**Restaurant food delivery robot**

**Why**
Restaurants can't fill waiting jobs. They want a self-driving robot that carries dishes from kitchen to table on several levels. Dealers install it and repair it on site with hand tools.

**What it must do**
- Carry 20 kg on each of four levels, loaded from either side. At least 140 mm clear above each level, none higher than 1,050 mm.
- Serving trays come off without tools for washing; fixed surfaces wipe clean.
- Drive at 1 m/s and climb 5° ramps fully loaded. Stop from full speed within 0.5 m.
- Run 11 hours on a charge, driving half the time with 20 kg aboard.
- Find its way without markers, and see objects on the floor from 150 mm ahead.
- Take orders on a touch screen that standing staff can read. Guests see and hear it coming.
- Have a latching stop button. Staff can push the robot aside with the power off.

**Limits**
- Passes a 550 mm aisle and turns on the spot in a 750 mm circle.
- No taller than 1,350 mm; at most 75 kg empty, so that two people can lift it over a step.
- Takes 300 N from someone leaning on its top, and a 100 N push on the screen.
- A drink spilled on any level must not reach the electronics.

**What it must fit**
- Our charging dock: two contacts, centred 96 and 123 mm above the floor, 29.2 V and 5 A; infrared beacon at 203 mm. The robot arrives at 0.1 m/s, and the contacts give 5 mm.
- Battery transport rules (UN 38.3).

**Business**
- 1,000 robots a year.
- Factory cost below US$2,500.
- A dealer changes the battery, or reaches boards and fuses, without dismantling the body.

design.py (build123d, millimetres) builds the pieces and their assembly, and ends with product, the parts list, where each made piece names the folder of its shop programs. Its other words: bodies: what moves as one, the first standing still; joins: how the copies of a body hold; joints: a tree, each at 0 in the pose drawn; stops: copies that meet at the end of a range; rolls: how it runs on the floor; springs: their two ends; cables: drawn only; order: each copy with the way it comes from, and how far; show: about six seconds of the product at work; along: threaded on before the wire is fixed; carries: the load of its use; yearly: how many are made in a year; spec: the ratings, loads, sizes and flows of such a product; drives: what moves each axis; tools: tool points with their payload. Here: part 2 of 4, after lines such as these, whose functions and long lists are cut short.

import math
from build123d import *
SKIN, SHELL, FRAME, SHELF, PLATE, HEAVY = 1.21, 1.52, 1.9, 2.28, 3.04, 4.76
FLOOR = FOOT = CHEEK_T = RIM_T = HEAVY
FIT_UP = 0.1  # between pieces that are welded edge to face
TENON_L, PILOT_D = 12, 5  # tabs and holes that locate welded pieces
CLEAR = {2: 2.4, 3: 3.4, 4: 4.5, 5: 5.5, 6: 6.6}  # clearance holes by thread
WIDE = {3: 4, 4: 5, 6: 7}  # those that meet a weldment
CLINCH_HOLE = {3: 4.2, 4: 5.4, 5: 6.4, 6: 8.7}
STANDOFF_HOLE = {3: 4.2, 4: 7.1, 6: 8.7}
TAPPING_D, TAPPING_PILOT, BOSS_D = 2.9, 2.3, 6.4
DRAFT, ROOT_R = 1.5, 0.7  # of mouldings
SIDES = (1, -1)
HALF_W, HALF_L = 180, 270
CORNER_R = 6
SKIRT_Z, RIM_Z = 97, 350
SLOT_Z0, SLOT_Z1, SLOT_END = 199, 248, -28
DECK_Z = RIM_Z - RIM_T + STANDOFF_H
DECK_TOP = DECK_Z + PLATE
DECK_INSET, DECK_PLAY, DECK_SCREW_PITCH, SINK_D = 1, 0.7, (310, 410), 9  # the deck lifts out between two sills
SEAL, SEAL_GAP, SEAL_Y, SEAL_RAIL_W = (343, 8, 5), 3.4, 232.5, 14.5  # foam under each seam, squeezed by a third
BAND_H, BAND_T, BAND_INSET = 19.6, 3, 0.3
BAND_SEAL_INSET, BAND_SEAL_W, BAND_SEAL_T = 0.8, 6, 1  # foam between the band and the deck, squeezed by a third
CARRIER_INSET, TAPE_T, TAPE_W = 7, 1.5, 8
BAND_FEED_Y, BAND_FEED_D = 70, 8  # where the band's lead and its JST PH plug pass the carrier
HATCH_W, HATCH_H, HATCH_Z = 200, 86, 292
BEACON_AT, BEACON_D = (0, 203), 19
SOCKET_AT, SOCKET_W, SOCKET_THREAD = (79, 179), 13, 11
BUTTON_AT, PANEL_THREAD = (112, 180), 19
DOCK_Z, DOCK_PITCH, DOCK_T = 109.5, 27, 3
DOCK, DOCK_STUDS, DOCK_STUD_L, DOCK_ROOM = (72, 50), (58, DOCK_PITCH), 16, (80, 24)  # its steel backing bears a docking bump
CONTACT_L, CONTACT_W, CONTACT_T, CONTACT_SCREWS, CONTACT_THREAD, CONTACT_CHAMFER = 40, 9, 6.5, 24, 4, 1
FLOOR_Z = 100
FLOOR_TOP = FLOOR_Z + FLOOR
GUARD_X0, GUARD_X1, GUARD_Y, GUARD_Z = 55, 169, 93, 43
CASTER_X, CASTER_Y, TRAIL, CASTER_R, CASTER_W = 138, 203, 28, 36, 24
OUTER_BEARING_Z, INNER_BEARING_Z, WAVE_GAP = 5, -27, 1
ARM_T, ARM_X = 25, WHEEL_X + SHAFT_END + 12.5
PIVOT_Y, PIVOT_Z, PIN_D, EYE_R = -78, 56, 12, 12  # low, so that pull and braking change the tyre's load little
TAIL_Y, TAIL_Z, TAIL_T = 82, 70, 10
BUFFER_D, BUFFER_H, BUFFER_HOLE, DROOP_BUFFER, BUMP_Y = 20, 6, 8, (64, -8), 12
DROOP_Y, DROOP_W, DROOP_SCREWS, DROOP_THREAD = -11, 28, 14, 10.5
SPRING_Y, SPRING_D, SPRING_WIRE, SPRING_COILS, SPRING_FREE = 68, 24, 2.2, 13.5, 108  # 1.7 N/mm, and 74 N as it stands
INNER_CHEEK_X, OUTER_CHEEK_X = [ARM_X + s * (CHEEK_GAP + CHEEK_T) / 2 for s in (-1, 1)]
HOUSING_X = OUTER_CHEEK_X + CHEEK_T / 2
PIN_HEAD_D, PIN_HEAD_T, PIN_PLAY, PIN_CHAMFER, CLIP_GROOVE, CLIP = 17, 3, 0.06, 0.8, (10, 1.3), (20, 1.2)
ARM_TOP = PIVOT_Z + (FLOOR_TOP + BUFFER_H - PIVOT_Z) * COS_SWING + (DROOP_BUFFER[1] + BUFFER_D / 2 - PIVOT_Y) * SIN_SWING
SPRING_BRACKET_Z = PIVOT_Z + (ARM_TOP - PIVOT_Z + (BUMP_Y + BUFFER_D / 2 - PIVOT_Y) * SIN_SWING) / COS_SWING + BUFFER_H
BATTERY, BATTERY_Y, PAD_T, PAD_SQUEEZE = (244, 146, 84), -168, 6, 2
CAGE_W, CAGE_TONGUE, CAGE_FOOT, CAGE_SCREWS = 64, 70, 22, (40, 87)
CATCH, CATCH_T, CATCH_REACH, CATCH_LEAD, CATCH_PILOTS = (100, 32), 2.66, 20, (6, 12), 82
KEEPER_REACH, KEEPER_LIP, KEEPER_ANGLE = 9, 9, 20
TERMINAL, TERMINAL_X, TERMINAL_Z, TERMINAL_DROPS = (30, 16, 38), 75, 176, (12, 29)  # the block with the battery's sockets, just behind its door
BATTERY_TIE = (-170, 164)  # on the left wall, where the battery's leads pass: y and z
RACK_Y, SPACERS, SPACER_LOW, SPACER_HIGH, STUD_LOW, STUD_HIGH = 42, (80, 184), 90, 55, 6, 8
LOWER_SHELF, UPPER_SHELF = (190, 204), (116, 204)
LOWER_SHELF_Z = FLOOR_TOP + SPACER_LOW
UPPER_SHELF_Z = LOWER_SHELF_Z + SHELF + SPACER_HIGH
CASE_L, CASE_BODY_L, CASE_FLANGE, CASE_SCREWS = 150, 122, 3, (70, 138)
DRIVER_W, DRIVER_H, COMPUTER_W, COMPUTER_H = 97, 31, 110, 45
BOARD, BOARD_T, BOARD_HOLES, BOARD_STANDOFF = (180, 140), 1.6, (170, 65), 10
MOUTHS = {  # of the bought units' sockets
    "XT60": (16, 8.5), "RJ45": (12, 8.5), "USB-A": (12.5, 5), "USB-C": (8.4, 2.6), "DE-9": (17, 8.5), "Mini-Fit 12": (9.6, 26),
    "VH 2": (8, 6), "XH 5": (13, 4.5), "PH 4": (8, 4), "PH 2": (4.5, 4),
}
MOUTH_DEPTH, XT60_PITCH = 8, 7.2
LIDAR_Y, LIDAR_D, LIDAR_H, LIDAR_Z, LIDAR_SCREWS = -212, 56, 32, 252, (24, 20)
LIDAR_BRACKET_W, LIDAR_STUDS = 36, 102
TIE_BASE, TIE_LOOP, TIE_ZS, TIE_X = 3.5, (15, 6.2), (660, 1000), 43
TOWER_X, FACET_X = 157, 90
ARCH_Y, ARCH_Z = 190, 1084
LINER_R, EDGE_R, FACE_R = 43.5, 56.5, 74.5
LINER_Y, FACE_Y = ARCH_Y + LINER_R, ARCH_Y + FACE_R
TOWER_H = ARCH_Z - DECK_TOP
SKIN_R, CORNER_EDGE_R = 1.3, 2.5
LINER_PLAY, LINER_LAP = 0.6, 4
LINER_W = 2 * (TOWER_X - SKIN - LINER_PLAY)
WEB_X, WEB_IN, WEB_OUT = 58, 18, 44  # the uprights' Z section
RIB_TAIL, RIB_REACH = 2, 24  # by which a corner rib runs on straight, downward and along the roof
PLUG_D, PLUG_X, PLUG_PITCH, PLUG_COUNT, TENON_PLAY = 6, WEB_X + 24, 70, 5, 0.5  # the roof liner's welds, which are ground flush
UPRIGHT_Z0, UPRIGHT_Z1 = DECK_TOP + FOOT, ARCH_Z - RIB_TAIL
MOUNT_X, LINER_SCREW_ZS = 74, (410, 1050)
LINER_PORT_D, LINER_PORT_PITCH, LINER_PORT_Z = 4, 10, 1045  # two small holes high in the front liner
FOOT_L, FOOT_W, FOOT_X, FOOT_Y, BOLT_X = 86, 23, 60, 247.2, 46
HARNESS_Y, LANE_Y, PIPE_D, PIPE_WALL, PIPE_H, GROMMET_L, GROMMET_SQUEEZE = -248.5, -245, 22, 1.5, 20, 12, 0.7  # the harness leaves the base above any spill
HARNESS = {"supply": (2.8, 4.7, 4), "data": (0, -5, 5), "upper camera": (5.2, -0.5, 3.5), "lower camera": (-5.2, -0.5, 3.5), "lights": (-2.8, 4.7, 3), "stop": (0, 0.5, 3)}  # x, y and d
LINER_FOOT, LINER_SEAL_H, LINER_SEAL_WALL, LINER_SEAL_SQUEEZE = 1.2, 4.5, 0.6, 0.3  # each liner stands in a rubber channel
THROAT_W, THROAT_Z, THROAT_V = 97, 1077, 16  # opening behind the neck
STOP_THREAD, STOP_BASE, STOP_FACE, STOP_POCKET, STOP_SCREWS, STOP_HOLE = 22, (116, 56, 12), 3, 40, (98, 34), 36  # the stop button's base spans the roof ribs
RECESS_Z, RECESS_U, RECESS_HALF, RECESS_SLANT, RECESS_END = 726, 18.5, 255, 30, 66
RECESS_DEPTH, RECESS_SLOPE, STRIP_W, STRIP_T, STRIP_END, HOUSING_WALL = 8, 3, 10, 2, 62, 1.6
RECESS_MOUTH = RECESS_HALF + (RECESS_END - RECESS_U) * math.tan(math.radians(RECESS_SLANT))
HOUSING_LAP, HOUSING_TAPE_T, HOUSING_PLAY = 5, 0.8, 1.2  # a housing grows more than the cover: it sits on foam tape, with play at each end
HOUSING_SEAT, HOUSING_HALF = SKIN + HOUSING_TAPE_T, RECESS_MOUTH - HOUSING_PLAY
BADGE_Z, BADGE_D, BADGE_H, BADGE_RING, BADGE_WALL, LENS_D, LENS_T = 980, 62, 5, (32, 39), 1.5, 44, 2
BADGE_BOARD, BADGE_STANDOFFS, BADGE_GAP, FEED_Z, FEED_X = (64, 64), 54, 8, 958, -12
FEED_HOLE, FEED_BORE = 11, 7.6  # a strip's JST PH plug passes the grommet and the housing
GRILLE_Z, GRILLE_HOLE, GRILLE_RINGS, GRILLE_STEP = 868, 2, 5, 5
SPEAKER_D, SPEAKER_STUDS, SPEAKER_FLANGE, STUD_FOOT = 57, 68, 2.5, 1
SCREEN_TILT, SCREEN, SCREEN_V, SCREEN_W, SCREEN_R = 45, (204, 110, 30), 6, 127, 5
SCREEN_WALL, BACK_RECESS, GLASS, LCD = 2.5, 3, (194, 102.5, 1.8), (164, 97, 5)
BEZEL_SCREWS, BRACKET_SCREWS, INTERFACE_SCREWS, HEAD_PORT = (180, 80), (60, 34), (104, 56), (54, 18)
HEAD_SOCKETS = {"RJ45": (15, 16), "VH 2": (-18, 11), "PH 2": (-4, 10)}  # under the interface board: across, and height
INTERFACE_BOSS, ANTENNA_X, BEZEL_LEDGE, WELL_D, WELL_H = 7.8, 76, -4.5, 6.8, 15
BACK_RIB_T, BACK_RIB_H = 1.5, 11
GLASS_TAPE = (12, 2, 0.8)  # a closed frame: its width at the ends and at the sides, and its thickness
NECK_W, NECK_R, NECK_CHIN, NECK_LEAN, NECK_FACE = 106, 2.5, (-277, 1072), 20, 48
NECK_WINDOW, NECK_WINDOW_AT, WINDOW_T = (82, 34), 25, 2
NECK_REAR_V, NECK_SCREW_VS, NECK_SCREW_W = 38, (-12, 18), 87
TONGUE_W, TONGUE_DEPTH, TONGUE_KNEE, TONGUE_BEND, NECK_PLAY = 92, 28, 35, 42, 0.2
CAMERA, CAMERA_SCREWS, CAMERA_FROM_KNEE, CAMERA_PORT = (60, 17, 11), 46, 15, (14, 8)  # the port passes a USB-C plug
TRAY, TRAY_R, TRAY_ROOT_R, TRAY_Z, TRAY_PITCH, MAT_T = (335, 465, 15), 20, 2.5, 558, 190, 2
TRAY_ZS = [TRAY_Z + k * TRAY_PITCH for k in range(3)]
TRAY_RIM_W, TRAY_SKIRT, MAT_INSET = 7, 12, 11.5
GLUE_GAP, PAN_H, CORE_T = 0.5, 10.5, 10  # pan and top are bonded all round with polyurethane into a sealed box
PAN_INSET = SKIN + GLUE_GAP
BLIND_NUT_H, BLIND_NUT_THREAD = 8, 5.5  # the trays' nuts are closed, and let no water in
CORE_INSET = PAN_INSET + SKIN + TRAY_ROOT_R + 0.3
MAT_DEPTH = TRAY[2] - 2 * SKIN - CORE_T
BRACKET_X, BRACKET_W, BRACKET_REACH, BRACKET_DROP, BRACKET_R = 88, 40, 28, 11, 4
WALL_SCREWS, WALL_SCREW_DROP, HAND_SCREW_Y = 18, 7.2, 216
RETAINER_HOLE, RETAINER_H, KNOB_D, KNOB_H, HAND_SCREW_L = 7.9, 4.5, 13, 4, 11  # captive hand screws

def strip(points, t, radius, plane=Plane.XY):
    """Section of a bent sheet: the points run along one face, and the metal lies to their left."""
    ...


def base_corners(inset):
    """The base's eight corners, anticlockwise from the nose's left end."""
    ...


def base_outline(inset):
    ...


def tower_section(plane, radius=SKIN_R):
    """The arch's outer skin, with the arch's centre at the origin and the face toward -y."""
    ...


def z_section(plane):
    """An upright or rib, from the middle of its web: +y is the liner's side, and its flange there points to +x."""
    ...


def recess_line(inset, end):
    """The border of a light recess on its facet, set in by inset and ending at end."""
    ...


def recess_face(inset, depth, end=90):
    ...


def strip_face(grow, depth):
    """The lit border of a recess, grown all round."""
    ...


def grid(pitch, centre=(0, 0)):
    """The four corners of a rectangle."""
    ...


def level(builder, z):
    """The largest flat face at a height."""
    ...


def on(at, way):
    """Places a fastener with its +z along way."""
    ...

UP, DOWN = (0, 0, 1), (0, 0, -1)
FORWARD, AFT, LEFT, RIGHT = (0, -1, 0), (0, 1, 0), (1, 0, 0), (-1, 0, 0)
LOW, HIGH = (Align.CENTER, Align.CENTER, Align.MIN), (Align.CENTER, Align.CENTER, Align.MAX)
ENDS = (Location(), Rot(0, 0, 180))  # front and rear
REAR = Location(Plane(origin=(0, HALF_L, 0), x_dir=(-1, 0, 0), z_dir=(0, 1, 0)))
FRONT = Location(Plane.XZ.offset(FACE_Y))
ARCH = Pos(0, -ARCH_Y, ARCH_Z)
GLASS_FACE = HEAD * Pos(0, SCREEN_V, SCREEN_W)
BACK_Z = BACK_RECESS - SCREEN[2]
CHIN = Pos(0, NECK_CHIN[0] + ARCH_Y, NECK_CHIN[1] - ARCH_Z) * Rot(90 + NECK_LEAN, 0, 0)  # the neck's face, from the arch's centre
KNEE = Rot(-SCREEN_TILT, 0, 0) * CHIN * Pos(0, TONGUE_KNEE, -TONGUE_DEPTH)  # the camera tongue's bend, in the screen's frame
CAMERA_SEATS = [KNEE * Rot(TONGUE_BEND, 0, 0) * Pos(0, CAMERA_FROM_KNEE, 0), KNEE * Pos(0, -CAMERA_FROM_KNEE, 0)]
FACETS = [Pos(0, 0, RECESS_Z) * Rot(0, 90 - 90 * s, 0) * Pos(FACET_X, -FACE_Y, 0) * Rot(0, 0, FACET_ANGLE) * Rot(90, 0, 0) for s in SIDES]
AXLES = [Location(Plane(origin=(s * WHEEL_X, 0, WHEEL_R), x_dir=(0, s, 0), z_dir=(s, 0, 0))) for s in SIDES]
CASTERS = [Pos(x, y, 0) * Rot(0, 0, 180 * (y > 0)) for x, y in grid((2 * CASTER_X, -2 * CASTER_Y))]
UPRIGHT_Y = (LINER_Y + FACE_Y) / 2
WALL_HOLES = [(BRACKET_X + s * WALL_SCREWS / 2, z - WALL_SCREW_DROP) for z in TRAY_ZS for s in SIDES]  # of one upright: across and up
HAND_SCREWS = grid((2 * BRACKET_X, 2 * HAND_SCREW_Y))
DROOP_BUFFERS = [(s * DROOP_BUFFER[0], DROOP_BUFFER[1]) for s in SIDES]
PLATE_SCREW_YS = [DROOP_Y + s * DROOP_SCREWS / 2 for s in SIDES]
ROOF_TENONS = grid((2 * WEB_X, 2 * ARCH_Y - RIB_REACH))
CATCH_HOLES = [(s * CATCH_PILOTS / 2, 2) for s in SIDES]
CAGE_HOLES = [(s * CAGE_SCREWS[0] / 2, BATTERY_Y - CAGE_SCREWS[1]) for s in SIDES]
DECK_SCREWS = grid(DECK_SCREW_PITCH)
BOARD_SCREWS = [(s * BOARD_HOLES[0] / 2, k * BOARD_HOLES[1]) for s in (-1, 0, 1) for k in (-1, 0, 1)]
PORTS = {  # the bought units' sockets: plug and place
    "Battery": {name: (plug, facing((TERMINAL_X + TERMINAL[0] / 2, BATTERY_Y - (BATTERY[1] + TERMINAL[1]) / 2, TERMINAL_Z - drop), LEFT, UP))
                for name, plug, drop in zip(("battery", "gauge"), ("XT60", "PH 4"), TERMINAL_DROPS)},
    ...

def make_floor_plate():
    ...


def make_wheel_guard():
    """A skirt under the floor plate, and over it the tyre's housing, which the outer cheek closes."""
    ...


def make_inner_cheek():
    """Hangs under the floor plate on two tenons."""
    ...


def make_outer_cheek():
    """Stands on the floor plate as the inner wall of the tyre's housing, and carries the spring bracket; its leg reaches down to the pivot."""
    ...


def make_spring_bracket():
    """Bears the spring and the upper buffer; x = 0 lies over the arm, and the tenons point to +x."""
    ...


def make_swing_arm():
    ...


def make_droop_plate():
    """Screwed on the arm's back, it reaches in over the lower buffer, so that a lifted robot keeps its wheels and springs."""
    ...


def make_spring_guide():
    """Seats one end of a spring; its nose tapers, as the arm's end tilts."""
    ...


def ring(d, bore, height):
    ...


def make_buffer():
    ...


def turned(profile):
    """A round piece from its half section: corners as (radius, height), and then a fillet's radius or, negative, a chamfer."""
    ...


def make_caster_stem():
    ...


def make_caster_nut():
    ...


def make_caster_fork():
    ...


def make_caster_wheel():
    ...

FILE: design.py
def make_band_tape():
    corners = base_corners(CARRIER_INSET - TAPE_T)
    x = corners[1][0]
    with BuildPart() as tape:
        line = [(x, BAND_FEED_Y + 10), *corners[2:], *corners[:2], (x, BAND_FEED_Y + 6)]
        extrude(strip(line, TAPE_T, SKIN + SKIN_R), TAPE_W / 2, both=True)
    return tape.part


def make_band_diffuser():
    """One strip, bent hot; its ends meet at the rear."""
    corners = base_corners(BAND_INSET)
    y = corners[3][1]
    with BuildPart() as band:
        line = [(-0.6, y), *corners[4:], *corners[:4], (0.6, y)]
        extrude(strip(line, BAND_T, CORNER_R + SHELL - BAND_INSET - BAND_T), BAND_H)
    return band.part


def make_band_seal():
    with BuildPart() as seal:
        with BuildSketch():
            add(base_outline(BAND_SEAL_INSET))
            add(base_outline(BAND_SEAL_INSET + BAND_SEAL_W), mode=Mode.SUBTRACT)
        extrude(amount=BAND_SEAL_T)
    return seal.part


def make_deck():
    """The lowest load level, and the lid over boards, fuses, lidar and arms."""
    with BuildPart() as deck:
        add(slab(2 * (HALF_W - DECK_INSET), 2 * (LINER_Y - DECK_PLAY), PLATE, 1))
        with Locations([(x, y, PLATE) for x, y in DECK_SCREWS]):
            CounterSinkHole(CLEAR[4] / 2, SINK_D / 2, counter_sink_angle=90)
    return deck.part


def make_rear_sill():
    """The end of the deck on which a column stands, with its tip toward -y."""
    with BuildPart() as sill:
        extrude(base_outline(DECK_INSET), PLATE)
        split(bisect_by=Plane.XZ.offset(LINER_Y))
        with Locations([(s * BOLT_X, -FOOT_Y) for s in SIDES]):
            Hole(CLEAR[6] / 2)
    return sill.part


def make_front_sill():
    with BuildPart() as sill:
        add(make_rear_sill())
        with Locations((0, HARNESS_Y)):
            Hole(PIPE_D / 2 + FIT_UP)
    return sill.part


def make_standpipe():
    """Welded tight into the front sill."""
    return ring(PIPE_D, PIPE_D - 2 * PIPE_WALL, PLATE + PIPE_H)


def make_harness_grommet():
    """Plugs the standpipe's top. It is slit to each hole, so that it goes round leads that have their plugs on."""
    with BuildPart() as plug:
        Cylinder(PIPE_D / 2, 2, align=LOW)
        Cylinder(PIPE_D / 2 - PIPE_WALL + GROMMET_SQUEEZE, GROMMET_L, align=HIGH)
        for x, y, d in HARNESS.values():
            with Locations((x, y)):
                Hole(d / 2)
    return plug.part


def make_seal_rail():
    """Stands on the rim and carries a seal; its flange ends at y = 0."""
    top = DECK_Z - RIM_Z - SEAL_GAP
    with BuildPart() as rail:
        extrude(strip([(SEAL_RAIL_W, 0), (SEAL_RAIL_W, top), (0, top)], SHELL, SHELL, Plane.YZ), SEAL[0] / 2, both=True)
    return rail.part


def make_deck_seal():
    return slab(*SEAL, 1)


def grommet(hole, bore, sheet):
    r = hole / 2
    return turned([(bore / 2, -1.5), (r + 0.6, -1.5), (r + 0.6, 0), (r, 0), (r, sheet), (r + 1.5, sheet), (r + 1.5, sheet + 1.5), (bore / 2, sheet + 1.5)])


# ---------------------------------------------------------------- stop and rear fittings


def make_stop_base():
    """Lifts the stop button, which is deeper than the roof, and spans both roof ribs; z = 0 is the roof's outside."""
    with BuildPart() as base:
        add(slab(*STOP_BASE, 8))
        chamfer(base.edges().group_by(Axis.Z)[-1], 1)
        Cylinder(STOP_POCKET / 2, STOP_BASE[2] - STOP_FACE, align=LOW, mode=Mode.SUBTRACT)  # room for the nut and its spanner
        Hole(STOP_THREAD / 2 + 0.15)
        with Locations(grid(STOP_SCREWS)):
            Hole(WIDE[4] / 2)
    return base.part


def make_stop_button():
    r = STOP_THREAD / 2
    return turned([(0, -36), (r - 1, -36), (r - 1, -14), (r, -14), (r, 0), (13.5, 0), (13.5, 5), (9, 5), (9, 12), (14.5, 13), (14.5, 19), (12, 21), (0, 22)])


def make_power_button():
    r = PANEL_THREAD / 2
    return turned([(0, -28), (r - 1, -28), (r - 1, -14), (r, -14), (r, 0), (11.5, 0), (11.5, 5), (10.5, 6), (0, 6)])


def make_sonar():
    r = PANEL_THREAD / 2
    return turned([(0, -16), (r, -16), (r, 0), (11.5, 0), (11.5, 1.2), (10.5, 2), (7.5, 2), (7, -3), (0, -3)])


def make_beacon_sensor():
    r = BEACON_D / 2
    return turned([(0, -10), (r + 4, -10), (r + 4, -SHELL), (r, -SHELL), (r, 0), (0, 0)])


def make_charge_socket():
    with BuildPart() as socket:
        Cylinder(SOCKET_THREAD / 2, 16, align=HIGH)
        Box(SOCKET_W, SOCKET_W, 1, align=LOW)
        with Locations((0, 0, 1)):
            Hole(6 / 2, 10)
            Cylinder(2.5 / 2, 10, align=HIGH)
    return socket.part


def make_dock_block():
    """Insulates the two dock contacts from the rear panel; z = 0 lies on the panel's inside."""
    with BuildPart() as block:
        with BuildSketch():
            RectangleRounded(*DOCK, 5)
        extrude(amount=-DOCK_T, taper=DRAFT)
        with BuildSketch():
            with GridLocations(0, DOCK_PITCH, 1, 2):
                SlotOverall(CONTACT_L + 4, CONTACT_W + 4)
                SlotOverall(CONTACT_L + 0.4, CONTACT_W + 0.4, mode=Mode.SUBTRACT)
        extrude(amount=SHELL + 0.5)
        fillet([edge for wire in level(block, 0).inner_wires() for edge in wire.edges()], ROOT_R)
        with Locations((0, 0, -DOCK_T)):
            Cone(BOSS_D / 2 - 0.2, BOSS_D / 2, 6.5, align=HIGH)
        fillet(level(block, -DOCK_T).inner_wires()[0].edges(), ROOT_R)
        Cone(TAPPING_PILOT / 2 - 0.1, TAPPING_PILOT / 2 + 0.1, DOCK_T + 6.5, align=HIGH, mode=Mode.SUBTRACT)
        with Locations(grid((CONTACT_SCREWS, DOCK_PITCH))):
            Hole(CLEAR[3] / 2)
        with GridLocations(0, DOCK_PITCH, 1, 2):
            Hole(4.5 / 2)  # for the leads
        with Locations(grid(DOCK_STUDS)):
            Hole(6 / 2)  # clears a weld stud's foot
    return block.part


def make_dock_plate():
    """Backs the block; its windows keep clear of the live screws."""
    with BuildPart() as plate:
        with BuildSketch():
            RectangleRounded(*DOCK, 5)
            Circle(BOSS_D / 2 + 1.3, mode=Mode.SUBTRACT)
            with GridLocations(0, DOCK_PITCH, 1, 2):
                SlotCenterToCenter(CONTACT_SCREWS, CONTACT_W, mode=Mode.SUBTRACT)
            with Locations(grid(DOCK_STUDS)):
                Circle(WIDE[4] / 2, mode=Mode.SUBTRACT)
        extrude(amount=-HEAVY)
    return plate.part


def make_dock_contact():
    with BuildPart() as contact:
        with BuildSketch():
            SlotOverall(CONTACT_L, CONTACT_W)
        extrude(amount=CONTACT_T)
        chamfer(contact.edges().group_by(Axis.Z)[-1], CONTACT_CHAMFER)
        with GridLocations(CONTACT_SCREWS, 0, 2, 1):
            Cylinder(3 / 2, CONTACT_THREAD + 0.3, align=LOW, mode=Mode.SUBTRACT)
        with GridLocations(CONTACT_SCREWS / 2, 0, 3, 1):  # the lead is soldered into the middle hole
            Cylinder(2.5 / 2, CONTACT_THREAD + 1.2, align=LOW, mode=Mode.SUBTRACT)
    return contact.part


# ---------------------------------------------------------------- battery, electronics, lidar


def slab(length, width, height, radius):
    with BuildPart() as part:
        with BuildSketch():
            RectangleRounded(length, width, radius)
        extrude(amount=height)
    return part.part


def socket_rooms(unit, origin):
    """The hollows of a bought unit's sockets, from its own origin."""
    return [Pos(origin).inverse() * place * slab(*MOUTHS[plug], -MOUTH_DEPTH, 0.5) for plug, place in PORTS[unit].values()]


def make_battery():
    with BuildPart() as battery:
        add(slab(*BATTERY, 5))
        with Locations((TERMINAL_X, -BATTERY[1] / 2, TERMINAL_Z - FLOOR_TOP)):
            Box(*TERMINAL, align=(Align.CENTER, Align.MAX, Align.MAX))
        add(socket_rooms("Battery", (0, BATTERY_Y, FLOOR_TOP)), mode=Mode.SUBTRACT)
    return battery.part


def make_battery_stop():
    """Leads the cage's rear foot in, and stops it at y = 0 with the screw holes in line."""
    half = CAGE_W / 2 + 2 * FIT_UP
    flank = [(half + CATCH_LEAD[0], -CATCH_REACH), (half, CATCH_LEAD[1] - CATCH_REACH), (half, 0)]
    with BuildPart() as stop:
        with BuildSketch():
            with Locations((0, -CATCH_REACH)):
                RectangleRounded(*CATCH, 3, align=(Align.CENTER, Align.MIN))
            Polygon(*flank, *[(-x, y) for x, y in flank[::-1]], align=None, mode=Mode.SUBTRACT)
            with Locations(CATCH_HOLES):
                Circle(PILOT_D / 2, mode=Mode.SUBTRACT)
        extrude(amount=CATCH_T)
    return stop.part


def make_battery_keeper():
    """Bridges the stop; its lip leads the cage's rear foot under it."""
    lip = Vector(-KEEPER_REACH, 0) + Vector(-KEEPER_LIP, 0).rotate(Axis.Z, -KEEPER_ANGLE)
    with BuildPart() as keeper:
        extrude(strip([(lip.X, lip.Y), (-KEEPER_REACH, 0), (CATCH[1] - CATCH_REACH - 2, 0)], SHELL, SHELL, Plane.YZ), CATCH[0] / 2 - 2, both=True)
        with Locations(CATCH_HOLES):
            Hole(PILOT_D / 2)
    return keeper.part


def make_battery_pad():
    return slab(CAGE_W - 6, BATTERY[1] - 12, PAD_T, 4)


def make_battery_cage():
    """Its rear foot hooks under the keeper and its front one is screwed, just behind the nose; it slides out through the door with the battery."""
    x, y = BATTERY[0] / 2 + 1, BATTERY[1] / 2 + 1
    top = BATTERY[2] + PAD_T - PAD_SQUEEZE
    with BuildPart() as cage:
        hat = [(-y - CAGE_FOOT, 0), (-y, 0), (-y, top), (y, top), (y, 0), (y + CAGE_FOOT, 0)]
        extrude(strip(hat, FRAME, FRAME, Plane.YZ), CAGE_W / 2, both=True)
        extrude(strip([(-x, top - 24), (-x, top), (x, top), (x, top - 24)], FRAME, FRAME, Plane.XZ), CAGE_TONGUE / 2, both=True)
        with Locations([(x, y - BATTERY_Y) for x, y in CAGE_HOLES]):
            Hole(CLINCH_HOLE[5] / 2)
    return cage.part


def make_lower_shelf():
    with BuildPart() as shelf:
        add(slab(*LOWER_SHELF, SHELF, 6))
        with Locations(grid(SPACERS)):
            Hole(CLEAR[4] / 2)
        with Locations(BOARD_SCREWS):
            Hole(STANDOFF_HOLE[3] / 2)
    return shelf.part


def make_upper_shelf():
    with BuildPart() as shelf:
        add(slab(*UPPER_SHELF, SHELF, 6))
        with Locations(grid(SPACERS)):
            Hole(CLEAR[4] / 2)
        with Locations(grid(CASE_SCREWS)):
            Hole(CLINCH_HOLE[4] / 2)
    return shelf.part


def finned_case(width, height, fins, sockets):
    with BuildPart() as case:
        add(slab(width, CASE_L, CASE_FLANGE, 3))
        Box(width, CASE_BODY_L, height, align=LOW)
        with Locations((0, 0, height)):
            with GridLocations(7, 0, fins, 1):
                Box(4, CASE_BODY_L, 7, align=HIGH, mode=Mode.SUBTRACT)
        with Locations(grid(CASE_SCREWS)):
            Hole(CLEAR[4] / 2)
        add(sockets, mode=Mode.SUBTRACT)
    return case.part


def make_motor_driver():
    return finned_case(DRIVER_W, DRIVER_H, 5, socket_rooms("Motor driver", (0, RACK_Y, FLOOR_TOP)))


def make_computer():
    return finned_case(COMPUTER_W, COMPUTER_H, 15, socket_rooms("Computer", (0, RACK_Y, UPPER_SHELF_Z + SHELF)))


def make_power_board():
    with BuildPart() as board:
        add(slab(*BOARD, BOARD_T, 3))
        with Locations(BOARD_SCREWS):
            Hole(3.2 / 2)
    return board.part


def spacer(length, stud_length):
    with BuildPart() as part:
        with BuildSketch():
            RegularPolygon(3.5, 6, major_radius=False)
        extrude(amount=length)
        Cylinder(4 / 2, stud_length, align=HIGH)
        with Locations((0, 0, length)):
            Hole(4 / 2, 9)
    return part.part


def make_lidar():
    """It hangs head down: z = 0 is the underside of its body."""
    drop = LIDAR_Z - SLOT_Z0 - 1.5
    with BuildPart() as lidar:
        Cone(20, 25, drop, align=HIGH)
        fillet(lidar.edges().sort_by(Axis.Z)[0], 1)
        Cylinder(LIDAR_D / 2, LIDAR_H, align=LOW)
        with Locations([(x, y, LIDAR_H) for x, y in grid(LIDAR_SCREWS)]):
            Hole(3 / 2, 7)
        add(socket_rooms("Lidar", (0, LIDAR_Y, LIDAR_Z)), mode=Mode.SUBTRACT)
    return lidar.part


def make_lidar_bracket():
    x, top = LIDAR_D / 2 + 6, LIDAR_Z + LIDAR_H - SLOT_Z1 - SHELL
    toe = LIDAR_STUDS / 2 + 9
    with BuildPart() as bracket:
        hat = [(-toe, 0), (-x, 0), (-x, top), (x, top), (x, 0), (toe, 0)]
        extrude(strip(hat, SHELF, SHELF, Plane.XZ), LIDAR_BRACKET_W / 2, both=True)
        with Locations(grid(LIDAR_SCREWS)):
            Hole(CLEAR[3] / 2)
        with GridLocations(LIDAR_STUDS, 0, 2, 1):
            Hole(CLEAR[4] / 2)
    return bracket.part


# ---------------------------------------------------------------- tower


def make_rear_cover():
    with BuildPart() as cover:
        extrude(tower_section(Plane.XY), -TOWER_H)
    return cover.part


def make_front_cover():
    home = ARCH.inverse()
    with BuildPart() as cover:
        add(make_rear_cover())
        with BuildSketch(Plane(home * FRONT)):
            with Locations((0, BADGE_Z)):
                Circle(LENS_D / 2 - 1)
                with GridLocations(BADGE_STANDOFFS, 0, 2, 1):
                    Circle(STANDOFF_HOLE[3] / 2)
            with Locations((0, GRILLE_Z)):
                Circle(GRILLE_HOLE / 2)
                for k in range(1, GRILLE_RINGS + 1):
                    with PolarLocations(k * GRILLE_STEP, 6 * k):
                        Circle(GRILLE_HOLE / 2)
            with Locations((0, ARCH_Z)):
                Rectangle(THROAT_W, 2 * (ARCH_Z - THROAT_Z))
        extrude(amount=-SKIN, mode=Mode.SUBTRACT)
        with BuildSketch([Plane(home * facet) for facet in FACETS]):
            Polygon(*recess_line(0, RECESS_END), (90, -RECESS_MOUTH), (90, RECESS_MOUTH), align=None)
        extrude(amount=-20, mode=Mode.SUBTRACT)
    return cover.part


def make_roof_cover():
    with BuildPart() as cover:
        extrude(tower_section(Plane.XY), ARCH_Y, both=True)
        with BuildSketch(Plane.XZ):
            Circle(STOP_HOLE / 2)
            with Locations(grid(STOP_SCREWS)):
                Circle(WIDE[4] / 2)
        extrude(amount=2 * FACE_R, mode=Mode.SUBTRACT)
    return cover.part


def corner_section():
    """A pressed corner has wider edge radii than the folded covers"""
    return tower_section(Plane.XY.rotated((-45, 0, 0)), CORNER_EDGE_R)


def make_rear_corner():
    """A quarter turn of the arch's skin about x, crown upward."""
    with BuildPart() as corner:
        revolve(corner_section(), Axis.X, -90)
    return corner.part


def make_front_corner():
    with BuildPart() as corner:
        add(make_rear_corner())
        with Locations((0, THROAT_V, 0)):
            Box(THROAT_W, 2 * FACE_R, FACE_R + 1, align=(Align.CENTER, Align.MAX, Align.MIN), mode=Mode.SUBTRACT)
    return corner.part


def tower_upright(side):
    """Its origin lies under the middle of its web, and its wide flange points toward side."""
    with BuildPart() as upright:
        extrude(z_section(Plane.XY), UPRIGHT_Z1 - UPRIGHT_Z0)
        with Locations((0, UPRIGHT_Y - FOOT_Y, 0)):
            Box(FRAME, PILOT_D, FOOT - 1, align=HIGH)
        with BuildSketch(Plane.XZ):
            with Locations((-WEB_X, -UPRIGHT_Z0)):
                with Locations(WALL_HOLES):
                    Circle(CLINCH_HOLE[3] / 2)
                with Locations([(MOUNT_X, z) for z in LINER_SCREW_ZS]):
                    Circle(CLINCH_HOLE[4] / 2)
        extrude(amount=-FACE_R, mode=Mode.SUBTRACT)
        with Locations(on((0, 0, FEED_Z - UPRIGHT_Z0), (1, 0, 0))):
            Cylinder(FEED_HOLE / 2, 2 * FRAME, mode=Mode.SUBTRACT)  # for a light strip's lead
        if side < 0:
            mirror(about=Plane.YZ, mode=Mode.REPLACE)
    return upright.part


def make_left_upright():
    return tower_upright(1)


def make_right_upright():
    return tower_upright(-1)


def make_roof_rib():
    with BuildPart() as rib:
        extrude(z_section(Plane.XY), ARCH_Y - RIB_REACH, both=True)
        with BuildSketch(Plane.XZ):  # nuts for the stop button's base
            with Locations([(STOP_SCREWS[0] / 2 - WEB_X, s * STOP_SCREWS[1] / 2) for s in SIDES]):
                Circle(CLINCH_HOLE[4] / 2)
        extrude(amount=FACE_R, mode=Mode.SUBTRACT)
    return rib.part


def make_corner_rib():
    """Leads an upright's web round into its roof rib; its origin is the arch's centre."""
    inner = LINER_R + SKIN + FIT_UP
    line = [(FIT_UP - RIB_REACH, inner), (inner, inner), (inner, FIT_UP - RIB_TAIL)]
    with BuildPart() as rib:
        extrude(strip(line, FACE_R - SKIN - FIT_UP - inner, inner), PLATE / 2, both=True)
        with Locations((-RIB_REACH / 2, LINER_R)):
            Box(TENON_L, inner - LINER_R, PLATE, align=(Align.CENTER, Align.MIN, Align.CENTER))  # a tenon for the roof liner
    return rib.part


def make_tower_foot():
    with BuildPart() as foot:
        add(slab(FOOT_L, FOOT_W, FOOT, 2.5))
        with Locations((BOLT_X - FOOT_X, 0)):
            Hole(WIDE[6] / 2)
        with Locations((WEB_X - FOOT_X, 0)):
            Hole(CLEAR[PILOT_D] / 2)  # locates the upright's tenon both ways
    return foot.part


def make_roof_liner():
    """Welded from below: to the corner ribs' tenons in its slots, and through plug holes to the roof ribs' flanges."""
    with BuildPart() as liner:
        line = [(-LINER_Y, -LINER_LAP), (-LINER_Y, LINER_R), (LINER_Y, LINER_R), (LINER_Y, -LINER_LAP)]
        extrude(strip(line, SKIN, LINER_R, Plane.YZ), LINER_W / 2, both=True)
        with BuildSketch(Plane.XY.offset(LINER_R)):
            with Locations(ROOF_TENONS):
                Rectangle(PLATE + 2 * TENON_PLAY, TENON_L + 2 * TENON_PLAY)
            with GridLocations(2 * PLUG_X, PLUG_PITCH, 2, PLUG_COUNT):
                Circle(PLUG_D / 2)
        extrude(amount=SKIN, mode=Mode.SUBTRACT)
    return liner.part


def make_rear_liner():
    """Its y is the height above the floor."""
    with BuildPart() as liner:
        with BuildSketch():
            with Locations((0, DECK_TOP + LINER_FOOT)):
                Rectangle(LINER_W, TOWER_H - LINER_LAP - LINER_PLAY - LINER_FOOT, align=(Align.CENTER, Align.MIN))
            with Locations([(s * x, z) for x, z in WALL_HOLES for s in SIDES]):
                Circle(WIDE[3] / 2, mode=Mode.SUBTRACT)
        extrude(amount=SKIN)
    return liner.part


def make_front_liner():
    with BuildPart() as liner:
        add(make_rear_liner())
        with Locations([(s * MOUNT_X, z) for z in LINER_SCREW_ZS for s in SIDES]):
            Hole(WIDE[4] / 2)
        with Locations([(s * LINER_PORT_PITCH / 2, LINER_PORT_Z) for s in SIDES]):
            Hole(LINER_PORT_D / 2)
    return liner.part


def make_liner_seal():
    """As long as the column is wide inside; its origin lies on the sill, under the liner's face."""
    length, lie = 2 * (TOWER_X - SKIN), (Align.CENTER, Align.MIN, Align.MIN)
    with BuildPart() as seal:
        with Locations((0, -LINER_SEAL_SQUEEZE, -LINER_SEAL_WALL)):
            Box(length, LINER_SEAL_H, SKIN + 2 * LINER_SEAL_WALL, align=lie)
        with Locations((0, LINER_FOOT, 0)):
            Box(length, LINER_SEAL_H, SKIN, align=lie, mode=Mode.SUBTRACT)
    return seal.part


def light_housing_limit():
    """Side and back of the column, as the light housing sees them: x runs out to the side, z to the front."""
    return Plane(FACETS[0].inverse() * Pos(TOWER_X, -LINER_Y, RECESS_Z) * Rot(90, 0, 0))


def make_light_housing():
    """A recess in a facet of the front cover; z = 0 is the facet's outside."""
    wall, floor, trough = HOUSING_WALL, RECESS_DEPTH + HOUSING_WALL, RECESS_DEPTH + STRIP_T + TAPE_T
    edge = light_housing_limit()
    with BuildPart() as housing:
        loft([recess_face(-HOUSING_LAP, HOUSING_SEAT, RECESS_END), recess_face(0.05 - HOUSING_LAP, HOUSING_SEAT + wall, RECESS_END - 0.05)], ruled=True)
        loft([recess_face(-wall - 0.1, HOUSING_SEAT + wall / 2), recess_face(RECESS_SLOPE - wall - 0.6, floor)], ruled=True)
        loft([strip_face(wall + 0.3, floor - 1), strip_face(wall, trough + wall)], ruled=True)
        with Locations(edge):
            Box(SKIN + 0.2, 2 * HOUSING_HALF, 4, align=(Align.MAX, Align.CENTER, Align.MIN))  # a lip beside the liner
            Box(40, 2 * RECESS_MOUTH + 60, 80, align=(Align.MIN, Align.CENTER, Align.CENTER), mode=Mode.SUBTRACT)
        loft([recess_face(0, SKIN), recess_face(RECESS_SLOPE - 0.3, RECESS_DEPTH)], ruled=True, mode=Mode.SUBTRACT)
        loft([strip_face(0.2, RECESS_DEPTH), strip_face(0.1, trough - TAPE_T)], ruled=True, mode=Mode.SUBTRACT)
        loft([strip_face(-0.75, trough - TAPE_T), strip_face(-0.8, trough)], ruled=True, mode=Mode.SUBTRACT)  # the diffuser rests on this step
        with Locations([(RECESS_END, s * (HOUSING_HALF + 20), 0) for s in SIDES]):
            Box(40, 40, 40, align=(Align.MIN, Align.CENTER, Align.CENTER), mode=Mode.SUBTRACT)
        with Locations([(RECESS_U + RECESS_SLOPE + STRIP_W / 2, s * (FEED_Z - RECESS_Z), 0) for s in SIDES]):
            Hole(FEED_BORE / 2)
    return housing.part


def make_housing_tape():
    """Three mitred lengths on the housing's flange."""
    with BuildPart() as tape:
        with BuildSketch():
            Polygon(*recess_line(-HOUSING_LAP, RECESS_END), *recess_line(0, RECESS_END)[::-1], align=None)
        extrude(amount=HOUSING_TAPE_T, dir=UP)
    return tape.part


def make_light_diffuser():
    with BuildPart() as diffuser:
        extrude(strip_face(-0.1, 0), STRIP_T)
    return diffuser.part


def make_strip_tape():
    with BuildPart() as tape:
        extrude(strip_face((TAPE_W - STRIP_W) / 2, 0), TAPE_T)
    return tape.part

def make_badge():
    """A shallow dome with two arcs through which its lens shines."""
    r, under = BADGE_D / 2, BADGE_H - BADGE_WALL
    with BuildPart() as badge:
        add(turned([(0, under), (r - 7.5, under), (r - 2.2, 0.6), (r - 2.1, 0), (r, 0), (r - 0.2, 1.2), (r - 7, BADGE_H), (0, BADGE_H)]))
        with BuildSketch():
            Circle(BADGE_RING[1] / 2)
            Circle(BADGE_RING[0] / 2, mode=Mode.SUBTRACT)
            Rectangle(BADGE_D, 3, rotation=60, mode=Mode.SUBTRACT)
        extrude(amount=BADGE_H, mode=Mode.SUBTRACT)
    return badge.part


def make_badge_lens():
    with BuildPart() as lens:
        Cylinder(LENS_D / 2, LENS_T, align=LOW)
    return lens.part


def make_badge_board():
    with BuildPart() as board:
        add(slab(*BADGE_BOARD, BOARD_T, 3))
        with GridLocations(BADGE_STANDOFFS, 0, 2, 1):
            Hole(3.2 / 2)
    return board.part


def make_speaker():
    r = SPEAKER_D / 2
    with BuildPart() as speaker:
        with BuildSketch():
            SlotOverall(SPEAKER_STUDS + 10, 12, rotation=90)
            Circle(r)
        extrude(amount=SPEAKER_FLANGE)
        add(turned([(0, 0), (r - 2, 0), (r - 2, 4), (16, 12), (16, 21), (0, 21)]))
        Cone(r - 3, 8, 8, align=LOW, mode=Mode.SUBTRACT)
        with GridLocations(0, SPEAKER_STUDS, 1, 2):
            Hole(CLEAR[3] / 2)
    return speaker.part


# ---------------------------------------------------------------- neck and screen


def side_view(place):
    """Where a place lies, seen along x."""
    return (place.position.Y, place.position.Z)


def make_neck():
    """Folded round the cameras and welded to the front corner; its origin is the arch's centre."""
    half, bend, screen = NECK_W / 2, NECK_R + SKIN, Rot(SCREEN_TILT, 0, 0)
    top, chin_z = SCREEN_W - SCREEN[2] - 0.3, NECK_CHIN[1] - ARCH_Z
    rear = side_view(screen * Pos(0, NECK_REAR_V, math.sqrt(FACE_R**2 - NECK_REAR_V**2)))
    with BuildPart() as neck:
        across = Plane(CHIN * Rot(-90, 0, 0))
        extrude(strip([(-half, 110), (-half, 0), (half, 0), (half, 110)], SKIN, NECK_R, across), 110)
        with BuildSketch(Plane.YZ):  # the cheeks' outline
            with BuildLine():
                Polyline(rear, side_view(screen * Pos(0, NECK_REAR_V, top)), side_view(screen * Pos(0, -43, top)),
                         *[side_view(CHIN * Pos(0, up, -back)) for up, back in ((NECK_FACE - 2, bend + 1), (NECK_FACE - 2, -1), (4, -1), (4, bend + 1))],
                         (NECK_CHIN[0] + ARCH_Y + 6, chin_z), (-FACE_R, chin_z), (-FACE_R, 0))
                RadiusArc((-FACE_R, 0), rear, FACE_R)
            make_face()
        extrude(amount=NECK_W, both=True, mode=Mode.INTERSECT)
        chin = [side_view(CHIN * Pos(0, 10, 0)), side_view(CHIN), (-FACE_R, chin_z)]
        extrude(strip(chin, SKIN, NECK_R, Plane.YZ), half - bend, both=True)
        with BuildSketch(Plane(CHIN)):
            with Locations((0, NECK_WINDOW_AT)):
                RectangleRounded(*NECK_WINDOW, 2)
        extrude(amount=-SKIN, mode=Mode.SUBTRACT)
        with Locations([screen * on((0, v, NECK_SCREW_W), (1, 0, 0)) for v in NECK_SCREW_VS]):
            Cylinder(WIDE[4] / 2, NECK_W, mode=Mode.SUBTRACT)
    return neck.part


def make_camera_window():
    return slab(NECK_WINDOW[0] + 10, NECK_WINDOW[1] + 7, WINDOW_T, 2)


def make_screen_bracket():
    """Holds the screen in the neck, and the two cameras on its tongue; drawn in the screen's frame."""
    top, half = SCREEN_W + BACK_Z, NECK_W / 2 - SKIN - NECK_PLAY
    knee, above = side_view(KNEE), side_view(CAMERA_SEATS[0])
    heel = knee[0] + (top - knee[1]) * (above[0] - knee[0]) / (above[1] - knee[1])
    tip = side_view(CAMERA_SEATS[1] * Pos(0, -CAMERA[1] / 2, 0))
    with BuildPart() as bracket:
        line = [(NECK_REAR_V - 1, 67), (NECK_REAR_V - 1, top), (heel, top), knee, tip]
        extrude(strip(line, SHELL, SHELL, Plane.YZ), TONGUE_W / 2, both=True)
        legs = [(half, NECK_SCREW_W - 7), (half, top), (-half, top), (-half, NECK_SCREW_W - 7)]
        extrude(strip(legs, SHELL, SHELL, Plane.XZ.offset(-NECK_SCREW_VS[1] - 9)), NECK_SCREW_VS[1] - NECK_SCREW_VS[0] + 18)
        with Locations([on((0, v, NECK_SCREW_W), (1, 0, 0)) for v in NECK_SCREW_VS]):
            Cylinder(CLINCH_HOLE[4] / 2, NECK_W, mode=Mode.SUBTRACT)
        with Locations((0, SCREEN_V, top)):
            add(slab(*HEAD_PORT, -SHELL, 2), mode=Mode.SUBTRACT)
            with Locations(grid(BRACKET_SCREWS)):
                Hole(CLEAR[3] / 2, SHELL)
        with Locations(CAMERA_SEATS):
            add(slab(*CAMERA_PORT, -SHELL, 2), mode=Mode.SUBTRACT)
            with GridLocations(CAMERA_SCREWS, 0, 2, 1):
                Hole(CLEAR[2] / 2, SHELL)
    return bracket.part


def make_depth_camera():
    with BuildPart() as camera:
        add(slab(*CAMERA, 3))
        with Locations((0, 0, CAMERA[2])):
            with GridLocations(20, 0, 3, 1):
                Hole(4, 1)
        with GridLocations(CAMERA_SCREWS, 0, 2, 1):
            Cylinder(2 / 2, 6, align=LOW, mode=Mode.SUBTRACT)
        add(slab(*MOUTHS["USB-C"], MOUTH_DEPTH, 1.2), mode=Mode.SUBTRACT)
    return camera.part


def screen_taper(inset, top):
    """The bezel's drafted body, set in all round, from its open back up to top."""
    with BuildPart() as body:
        with BuildSketch(Plane.XY.offset(-SCREEN[2])):
            RectangleRounded(SCREEN[0] - 2 * inset, SCREEN[1] - 2 * inset, SCREEN_R - inset)
        extrude(amount=SCREEN[2] + top, taper=DRAFT)
    return body.part


def make_screen_bezel():
    """z = 0 is the face of the glass."""
    seat = BACK_Z + WELL_H
    with BuildPart() as bezel:
        add(screen_taper(0, 0))
        fillet(bezel.edges().group_by(Axis.Z)[-1], 1)
        add(screen_taper(SCREEN_WALL, BEZEL_LEDGE), mode=Mode.SUBTRACT)
        with Locations([(x, y, seat) for x, y in grid(BEZEL_SCREWS)]):
            Cone(BOSS_D / 2 - 0.3, BOSS_D / 2 - 0.1, BEZEL_LEDGE - seat, align=LOW)
            Cone(TAPPING_PILOT / 2 + 0.05, TAPPING_PILOT / 2 - 0.05, BEZEL_LEDGE - seat + 0.6, align=LOW, mode=Mode.SUBTRACT)
        fillet(level(bezel, BEZEL_LEDGE).edges(), ROOT_R)
        with BuildSketch():
            RectangleRounded(GLASS[0] + 1.3, GLASS[1] + 1.3, 2.6)
        extrude(amount=-GLASS[2] - GLASS_TAPE[2], taper=DRAFT, mode=Mode.SUBTRACT)
        with BuildSketch():
            RectangleRounded(LCD[0] + 2, LCD[1] + 1, 1)
        extrude(amount=BEZEL_LEDGE, taper=DRAFT, mode=Mode.SUBTRACT)
    return bezel.part


def make_screen_back():
    """z = 0 is its outside."""
    size = (SCREEN[0] - 2 * SCREEN_WALL - 0.8, SCREEN[1] - 2 * SCREEN_WALL - 0.8)
    with BuildPart() as back:
        with BuildSketch():
            RectangleRounded(*size, 2.4)
        extrude(amount=SCREEN_WALL + BACK_RIB_H, taper=DRAFT)
        with BuildSketch(Plane.XY.offset(SCREEN_WALL + BACK_RIB_H)):
            RectangleRounded(size[0] - 3.6, size[1] - 3.6, 1.3)
        extrude(amount=-BACK_RIB_H, taper=1, mode=Mode.SUBTRACT)
        with BuildSketch(Plane.XY.offset(SCREEN_WALL)):  # rim and ribs bear a hand's push on the screen's end
            with GridLocations(0, BEZEL_SCREWS[1], 1, 2):
                Rectangle(BEZEL_SCREWS[0], BACK_RIB_T)
        extrude(amount=BACK_RIB_H, taper=1)
        with Locations([(x, y, SCREEN_WALL + INTERFACE_BOSS) for x, y in grid(INTERFACE_SCREWS)]):
            Cone(BOSS_D / 2, BOSS_D / 2 - 0.2, INTERFACE_BOSS, align=HIGH)
            Cone(TAPPING_PILOT / 2 - 0.05, TAPPING_PILOT / 2 + 0.05, INTERFACE_BOSS + 0.7, align=HIGH, mode=Mode.SUBTRACT)
        with Locations([(x, y, SCREEN_WALL + INTERFACE_BOSS - 0.7) for x, y in grid(BRACKET_SCREWS)]):
            Cone(BOSS_D / 2, BOSS_D / 2 - 0.2, INTERFACE_BOSS - 0.7, align=HIGH)
            Cone(TAPPING_PILOT / 2 - 0.1, TAPPING_PILOT / 2 + 0.1, SCREEN_WALL + INTERFACE_BOSS - 0.7, align=HIGH, mode=Mode.SUBTRACT)
        with Locations(grid(BEZEL_SCREWS)):  # screw wells
            Cone(WELL_D / 2 + 1.7, WELL_D / 2 + 1.3, WELL_H, align=LOW)
            Cone(WELL_D / 2, WELL_D / 2 - 0.3, WELL_H - SCREEN_WALL, align=LOW, mode=Mode.SUBTRACT)
            Hole(CLEAR[3] / 2)
        fillet(level(back, SCREEN_WALL).edges(), ROOT_R)
        add(slab(*HEAD_PORT, SCREEN_WALL, 2), mode=Mode.SUBTRACT)  # the interface board's sockets are plugged from outside
    return back.part


def make_display():
    with BuildPart() as display:
        with BuildSketch():
            RectangleRounded(*GLASS[:2], 2)
        extrude(amount=-GLASS[2])
        Box(LCD[0], LCD[1], GLASS[2] + LCD[2], align=HIGH)
    return display.part


def make_display_tape():
    """Holds the glass, and seals it all round."""
    outside = [size - 0.4 for size in GLASS[:2]]
    with BuildPart() as tape:
        with BuildSketch():
            RectangleRounded(*outside, 2)
            RectangleRounded(*[size - 2 * width for size, width in zip(outside, GLASS_TAPE)], 1, mode=Mode.SUBTRACT)
        extrude(amount=GLASS_TAPE[2])
    return tape.part


def make_interface_board():
    with BuildPart() as board:
        add(slab(INTERFACE_SCREWS[0] + 8, INTERFACE_SCREWS[1] + 8, BOARD_T, 3))
        Box(40, 40, 6, align=LOW)
        with GridLocations(72, 0, 2, 1):
            Box(14, 36, 7, align=LOW)
        with Locations(grid(INTERFACE_SCREWS)):
            Hole(3.2 / 2)
        for plug, (x, height) in HEAD_SOCKETS.items():
            with Locations((x, 0, -height)):
                Box(MOUTHS[plug][0] + 4, MOUTHS[plug][1] + 5, height, align=LOW)
                Box(*MOUTHS[plug], MOUTH_DEPTH, align=LOW, mode=Mode.SUBTRACT)
    return board.part


# ---------------------------------------------------------------- trays


def tray_outline(inset, z):
    with BuildSketch(Plane.XY.offset(z)) as outline:
        RectangleRounded(TRAY[0] - 2 * inset, TRAY[1] - 2 * inset, TRAY_R - inset)
    return outline.sketch


def pan_form(depth, height=PAN_H, inset=PAN_INSET):
    """The solid within a tray's sheet, at a depth under its outside."""
    with BuildPart() as form:
        extrude(tray_outline(inset + depth, depth), height - depth)
        fillet(form.edges().group_by(Axis.Z)[0], TRAY_ROOT_R + SKIN - depth)
    return form.part


def top_form(depth, height=TRAY_SKIRT):
    """The same for the top, which lies rim down, with the mat's hollow pressed into it."""
    with BuildPart() as form:
        add(pan_form(depth, height, 0))
        extrude(tray_outline(TRAY_RIM_W - depth * math.tan(math.radians(45 / 2)), depth), MAT_DEPTH, taper=45, mode=Mode.SUBTRACT)
        fillet(level(form, depth + MAT_DEPTH).edges(), TRAY_ROOT_R + depth)
        fillet(level(form, depth).inner_wires()[0].edges(), TRAY_ROOT_R + SKIN - depth)
    return form.part


def make_tray_pan():
    with BuildPart() as pan:
        add(pan_form(0))
        add(pan_form(SKIN), mode=Mode.SUBTRACT)
        with Locations(HAND_SCREWS):
            Hole(CLINCH_HOLE[4] / 2)
    return pan.part


def make_tray_top():
    """Its skirt laps down over the pan, so that spills drip off and no cut edge stands up."""
    with BuildPart() as top:
        add(top_form(0))
        add(top_form(SKIN), mode=Mode.SUBTRACT)
    return top.part


def make_tray_bead():
    """The adhesive between the pan's wall and the top's skirt."""
    foot = TRAY_ROOT_R + SKIN
    with BuildPart() as bead:
        extrude(tray_outline(SKIN, foot), PAN_H - foot)
        extrude(tray_outline(PAN_INSET, foot), PAN_H - foot, mode=Mode.SUBTRACT)
    return bead.part


def make_tray_core():
    """Sealed in between pan and top, which it keeps flat and quiet."""
    with BuildPart() as core:
        with BuildSketch():
            RectangleRounded(TRAY[0] - 2 * CORE_INSET, TRAY[1] - 2 * CORE_INSET, TRAY_R - CORE_INSET)
            with GridLocations(2 * BRACKET_X, TRAY[1], 2, 2):
                SlotCenterToCenter(TRAY[1] - 2 * HAND_SCREW_Y, 12, rotation=90, mode=Mode.SUBTRACT)
        extrude(amount=CORE_T)
    return core.part


def make_tray_mat():
    with BuildPart() as mat:
        extrude(tray_outline(MAT_INSET, 0), MAT_T)
    return mat.part


def make_tray_bracket():
    """Its origin is where the tray's underside meets the wall; it reaches toward +y."""
    with BuildPart() as bracket:
        extrude(strip([(BRACKET_REACH, 0), (0, 0), (0, -BRACKET_DROP)], PLATE, 1, Plane.YZ), BRACKET_W / 2, both=True)
        fillet(bracket.edges().filter_by(Axis.Z).group_by(Axis.Y)[-1], BRACKET_R)
        with Locations((0, LINER_Y - HAND_SCREW_Y)):
            Hole(RETAINER_HOLE / 2)
        with Locations([on((s * WALL_SCREWS / 2, 0, -WALL_SCREW_DROP), (0, -1, 0)) for s in SIDES]):
            Hole(CLEAR[3] / 2, PLATE)
    return bracket.part


# ---------------------------------------------------------------- standard parts

CAP_HEAD = {2: (3.8, 1.5), 5: (8.5, 4), 6: (10, 5)}  # head and key by thread
BUTTON_HEAD = {3: (5.7, 1.65, 2), 4: (7.6, 2.2, 2.5), 5: (9.5, 2.75, 3), 6: (10.5, 3.3, 4)}  # head, height and key
CLINCH_BODY = {3: (6.3, 1.5), 4: (7.9, 2), 5: (8.7, 2), 6: (11, 4)}


def socket_screw(d, length, head, key):
    with BuildPart() as screw:
        add(turned([(0, -length), (0.39 * d, -length), (d / 2, 0.12 * d - length), (d / 2, 0), *head, (0, head[-1][1])]))
        with BuildSketch(Plane.XY.offset(head[-1][1])):
            RegularPolygon(key / 2, 6, major_radius=False)
        extrude(amount=-head[-1][1] * 0.55, mode=Mode.SUBTRACT)
    return screw.part


def cap_screw(d, length):
    head, key = CAP_HEAD[d]
    return socket_screw(d, length, [(head / 2, 0), (head / 2, 0.9 * d), (0.45 * head, d)], key)


def button_screw(d, length):
    head, height, key = BUTTON_HEAD[d]
    return socket_screw(d, length, [(head / 2, 0), (head / 2, 0.15 * height), (0.42 * head, 0.55 * height), (0.65 * key, height)], key)


def sunk_screw(d, length):
    with BuildPart() as screw:
        add(turned([(0, -length), (0.39 * d, -length), (d / 2, 0.12 * d - length), (d / 2, -0.62 * d), (1.12 * d, 0), (0, 0)]))
        with BuildSketch():
            RegularPolygon(BUTTON_HEAD[d][2] / 2, 6, major_radius=False)
        extrude(amount=-0.4 * d, mode=Mode.SUBTRACT)
    return screw.part


def tapping_screw(length):
    with BuildPart() as screw:
        add(turned([(0, -length), (0.3, -length), (TAPPING_D / 2, 2.3 - length), (TAPPING_D / 2, 0), (2.75, 0), (2.75, 1.4), (1.8, 2.4), (0, 2.4)]))
        with Locations((0, 0, 2.4)):
            Box(3, 0.7, 1.4, align=HIGH, mode=Mode.SUBTRACT)
            Box(0.7, 3, 1.4, align=HIGH, mode=Mode.SUBTRACT)
    return screw.part


def make_hand_screw():
    r = KNOB_D / 2
    with BuildPart() as screw:
        add(turned([(0, -HAND_SCREW_L), (1.6, -HAND_SCREW_L), (2, 0.5 - HAND_SCREW_L), (2, 0), (r, 0), (r, KNOB_H, -0.5), (0, KNOB_H)]))
        with PolarLocations(r + 0.3, 20):
            Cylinder(0.7, KNOB_H, align=LOW, mode=Mode.SUBTRACT)
    return screw.part


def make_screw_retainer():
    bore, shank = CLEAR[5] / 2, RETAINER_HOLE / 2
    return turned([(bore, 0.1 - FRAME), (shank, 0.1 - FRAME), (shank, 0), (5.2, 0), (5.2, RETAINER_H), (bore, RETAINER_H)])


def nut(d, flats, height, collar=0.0):
    with BuildPart() as part:
        with BuildSketch():
            RegularPolygon(flats / 2, 6, major_radius=False)
        extrude(amount=height)
        Cylinder(0.45 * flats, height + collar, align=LOW)
        Hole(d / 2)
    return part.part


def clinch_nut(d):
    body, height = CLINCH_BODY[d]
    return turned([(d / 2, -0.9), (CLINCH_HOLE[d] / 2, -0.9), (CLINCH_HOLE[d] / 2, 0), (body / 2, 0), (body / 2, height), (d / 2, height)])


def make_blind_nut():
    (body, collar), shank, barrel = CLINCH_BODY[4], CLINCH_HOLE[4] / 2, 2.9
    return turned([(4 / 2, -0.9), (shank, -0.9), (shank, 0), (body / 2, 0), (body / 2, collar), (barrel, collar), (barrel, BLIND_NUT_H, -0.5), (0, BLIND_NUT_H),
                   (0, BLIND_NUT_THREAD + 1), (4 / 2, BLIND_NUT_THREAD)])


def stud(d, length):
    r = d / 2
    return turned([(0, 0), (r, 0), (r, length - 0.12 * d), (0.78 * r, length), (0, length)])


def weld_stud(d, length):
    with BuildPart() as part:
        add(stud(d, length))
        Cylinder((d + 1.5) / 2, STUD_FOOT, align=LOW)
    return part.part


def make_e_clip():
    with BuildPart() as clip:
        add(ring(CLIP[0], CLIP_GROOVE[0], CLIP[1]))
        Box(CLIP[0], 0.85 * CLIP_GROOVE[0], CLIP[1], align=(Align.MIN, Align.CENTER, Align.MIN), mode=Mode.SUBTRACT)
    return clip.part


def make_cable_tie():
    """Its mount lies on z = 0, and the cables run along y."""
    with BuildPart() as tie:
        Box(12.5, 12.5, TIE_BASE + 0.5, align=LOW)
        with BuildSketch(Plane.XZ) as loop:
            with Locations((0, TIE_BASE + 1 + TIE_LOOP[0] / 2)):
                SlotOverall(TIE_LOOP[0] + 2, TIE_LOOP[1] + 2, rotation=90)
                SlotOverall(*TIE_LOOP, rotation=90, mode=Mode.SUBTRACT)
        extrude(loop.sketch, 2.5 / 2, both=True)
    return tie.part


def copies(piece, places):
    return [place * piece for place in places]


if __name__ == "__main__":
    rack = Pos(0, RACK_Y, 0)
    arm_xs = [s * ARM_X for s in SIDES]
    pins = [Location(Plane(origin=(s * HOUSING_X, PIVOT_Y, PIVOT_Z), x_dir=UP, z_dir=(-s, 0, 0))) for s in SIDES]
    spring_ends = [on((x, SPRING_Y, z), way) for x in arm_xs for z, way in ((TAIL_Z, UP), (SPRING_BRACKET_Z, DOWN))]
    on_axles = lambda z: [axle * Pos(0, 0, z) for axle in AXLES]
    bearings = [axle * Pos(0, 0, z) for axle in AXLES for z in (OUTER_BEARING_Z, INNER_BEARING_Z)]
    nose = Location(Plane.XZ.offset(HALF_L))
    seals = [end * Pos(0, -SEAL_Y, DECK_Z - SEAL_GAP) for end in ENDS]
    ribs = [end * Location(Plane(origin=(s * WEB_X, -ARCH_Y, ARCH_Z), x_dir=(0, -1, 0), z_dir=(-1, 0, 0))) for end in ENDS for s in SIDES]
    ties = [*[((s * TIE_X, 0, LOWER_SHELF_Z), AFT, DOWN) for s in SIDES],
            *[((s * (WEB_X - FRAME / 2), LANE_Y, z), AFT, (-s, 0, 0)) for s in SIDES for z in TIE_ZS],
            ((HALF_W - SHELL, *BATTERY_TIE), UP, RIGHT)]
    hatch, dock = REAR * Pos(0, HATCH_Z, 0), REAR * Pos(0, DOCK_Z, -SHELL)
    lidar = Pos(0, LIDAR_Y, 0)
    badge, speaker = FRONT * Pos(0, BADGE_Z, 0), FRONT * Pos(0, GRILLE_Z, -SKIN) * Rot(0, 180, 0)
    liners = [end * Location(Plane.XZ.offset(LINER_Y)) for end in ENDS]
    brackets = [end * Pos(s * BRACKET_X, -LINER_Y, z) for end in ENDS for z in TRAY_ZS for s in SIDES]
    behind_liner = lambda liner, holes: [liner * Pos(s * x, z, SKIN + FRAME) for s in SIDES for x, z in holes]
    liner_holes = [(MOUNT_X, z) for z in LINER_SCREW_ZS]
    back = GLASS_FACE * Pos(0, 0, BACK_Z)
    interface = back * Pos(0, 0, SCREEN_WALL + INTERFACE_BOSS)
    assembly = Compound(children=[
        Pos(0, 0, FLOOR_Z) * make_floor_plate(),  # Floor plate-1
        *copies(make_wheel_guard(), [end * Pos(GUARD_X1, 0, GUARD_Z) for end in ENDS]),  # Wheel guard
        *copies(make_caster_stem(), CASTERS),  # Caster stem
        *copies(make_caster_fork(), CASTERS),  # Caster fork
        *copies(make_caster_wheel(), [c * on((0, TRAIL, CASTER_R), (1, 0, 0)) for c in CASTERS]),  # Caster wheel
        *copies(make_caster_nut(), [c * Pos(0, 0, FLOOR_TOP) for c in CASTERS]),  # Caster nut
        *copies(make_inner_cheek(), [Pos(s * INNER_CHEEK_X, 0, 0) for s in SIDES]),  # Inner cheek
        *copies(make_outer_cheek(), [Pos(s * OUTER_CHEEK_X, 0, 0) for s in SIDES]),  # Outer cheek
        *copies(make_spring_bracket(), [Pos(s * ARM_X, 0, SPRING_BRACKET_Z + HEAVY / 2) * Rot(0, 90 - 90 * s, 0) for s in SIDES]),  # Spring bracket
        *copies(make_buffer(), [place for x, foot in zip(arm_xs, DROOP_BUFFERS) for place in (Pos(*foot, FLOOR_TOP), on((x, BUMP_Y, SPRING_BRACKET_Z), DOWN))]),  # Arm buffer
        *copies(make_swing_arm(), [Pos(x, 0, 0) for x in arm_xs]),  # Swing arm
        *copies(make_droop_plate(), [Pos(s * ARM_X, DROOP_Y, ARM_TOP) * Rot(0, 0, 90 - 90 * s) for s in SIDES]),  # Droop plate
        *copies(cap_screw(5, 12), [Pos(x, y, ARM_TOP + PLATE) for x in arm_xs for y in PLATE_SCREW_YS]),  # Plate screw
        *copies(make_spring_guide(), spring_ends),  # Spring guide
        *copies(cap_screw(6, 20), [end * on((0, 0, -grip), DOWN) for end, grip in zip(spring_ends, 2 * (TAIL_T, HEAVY))]),  # Guide screw
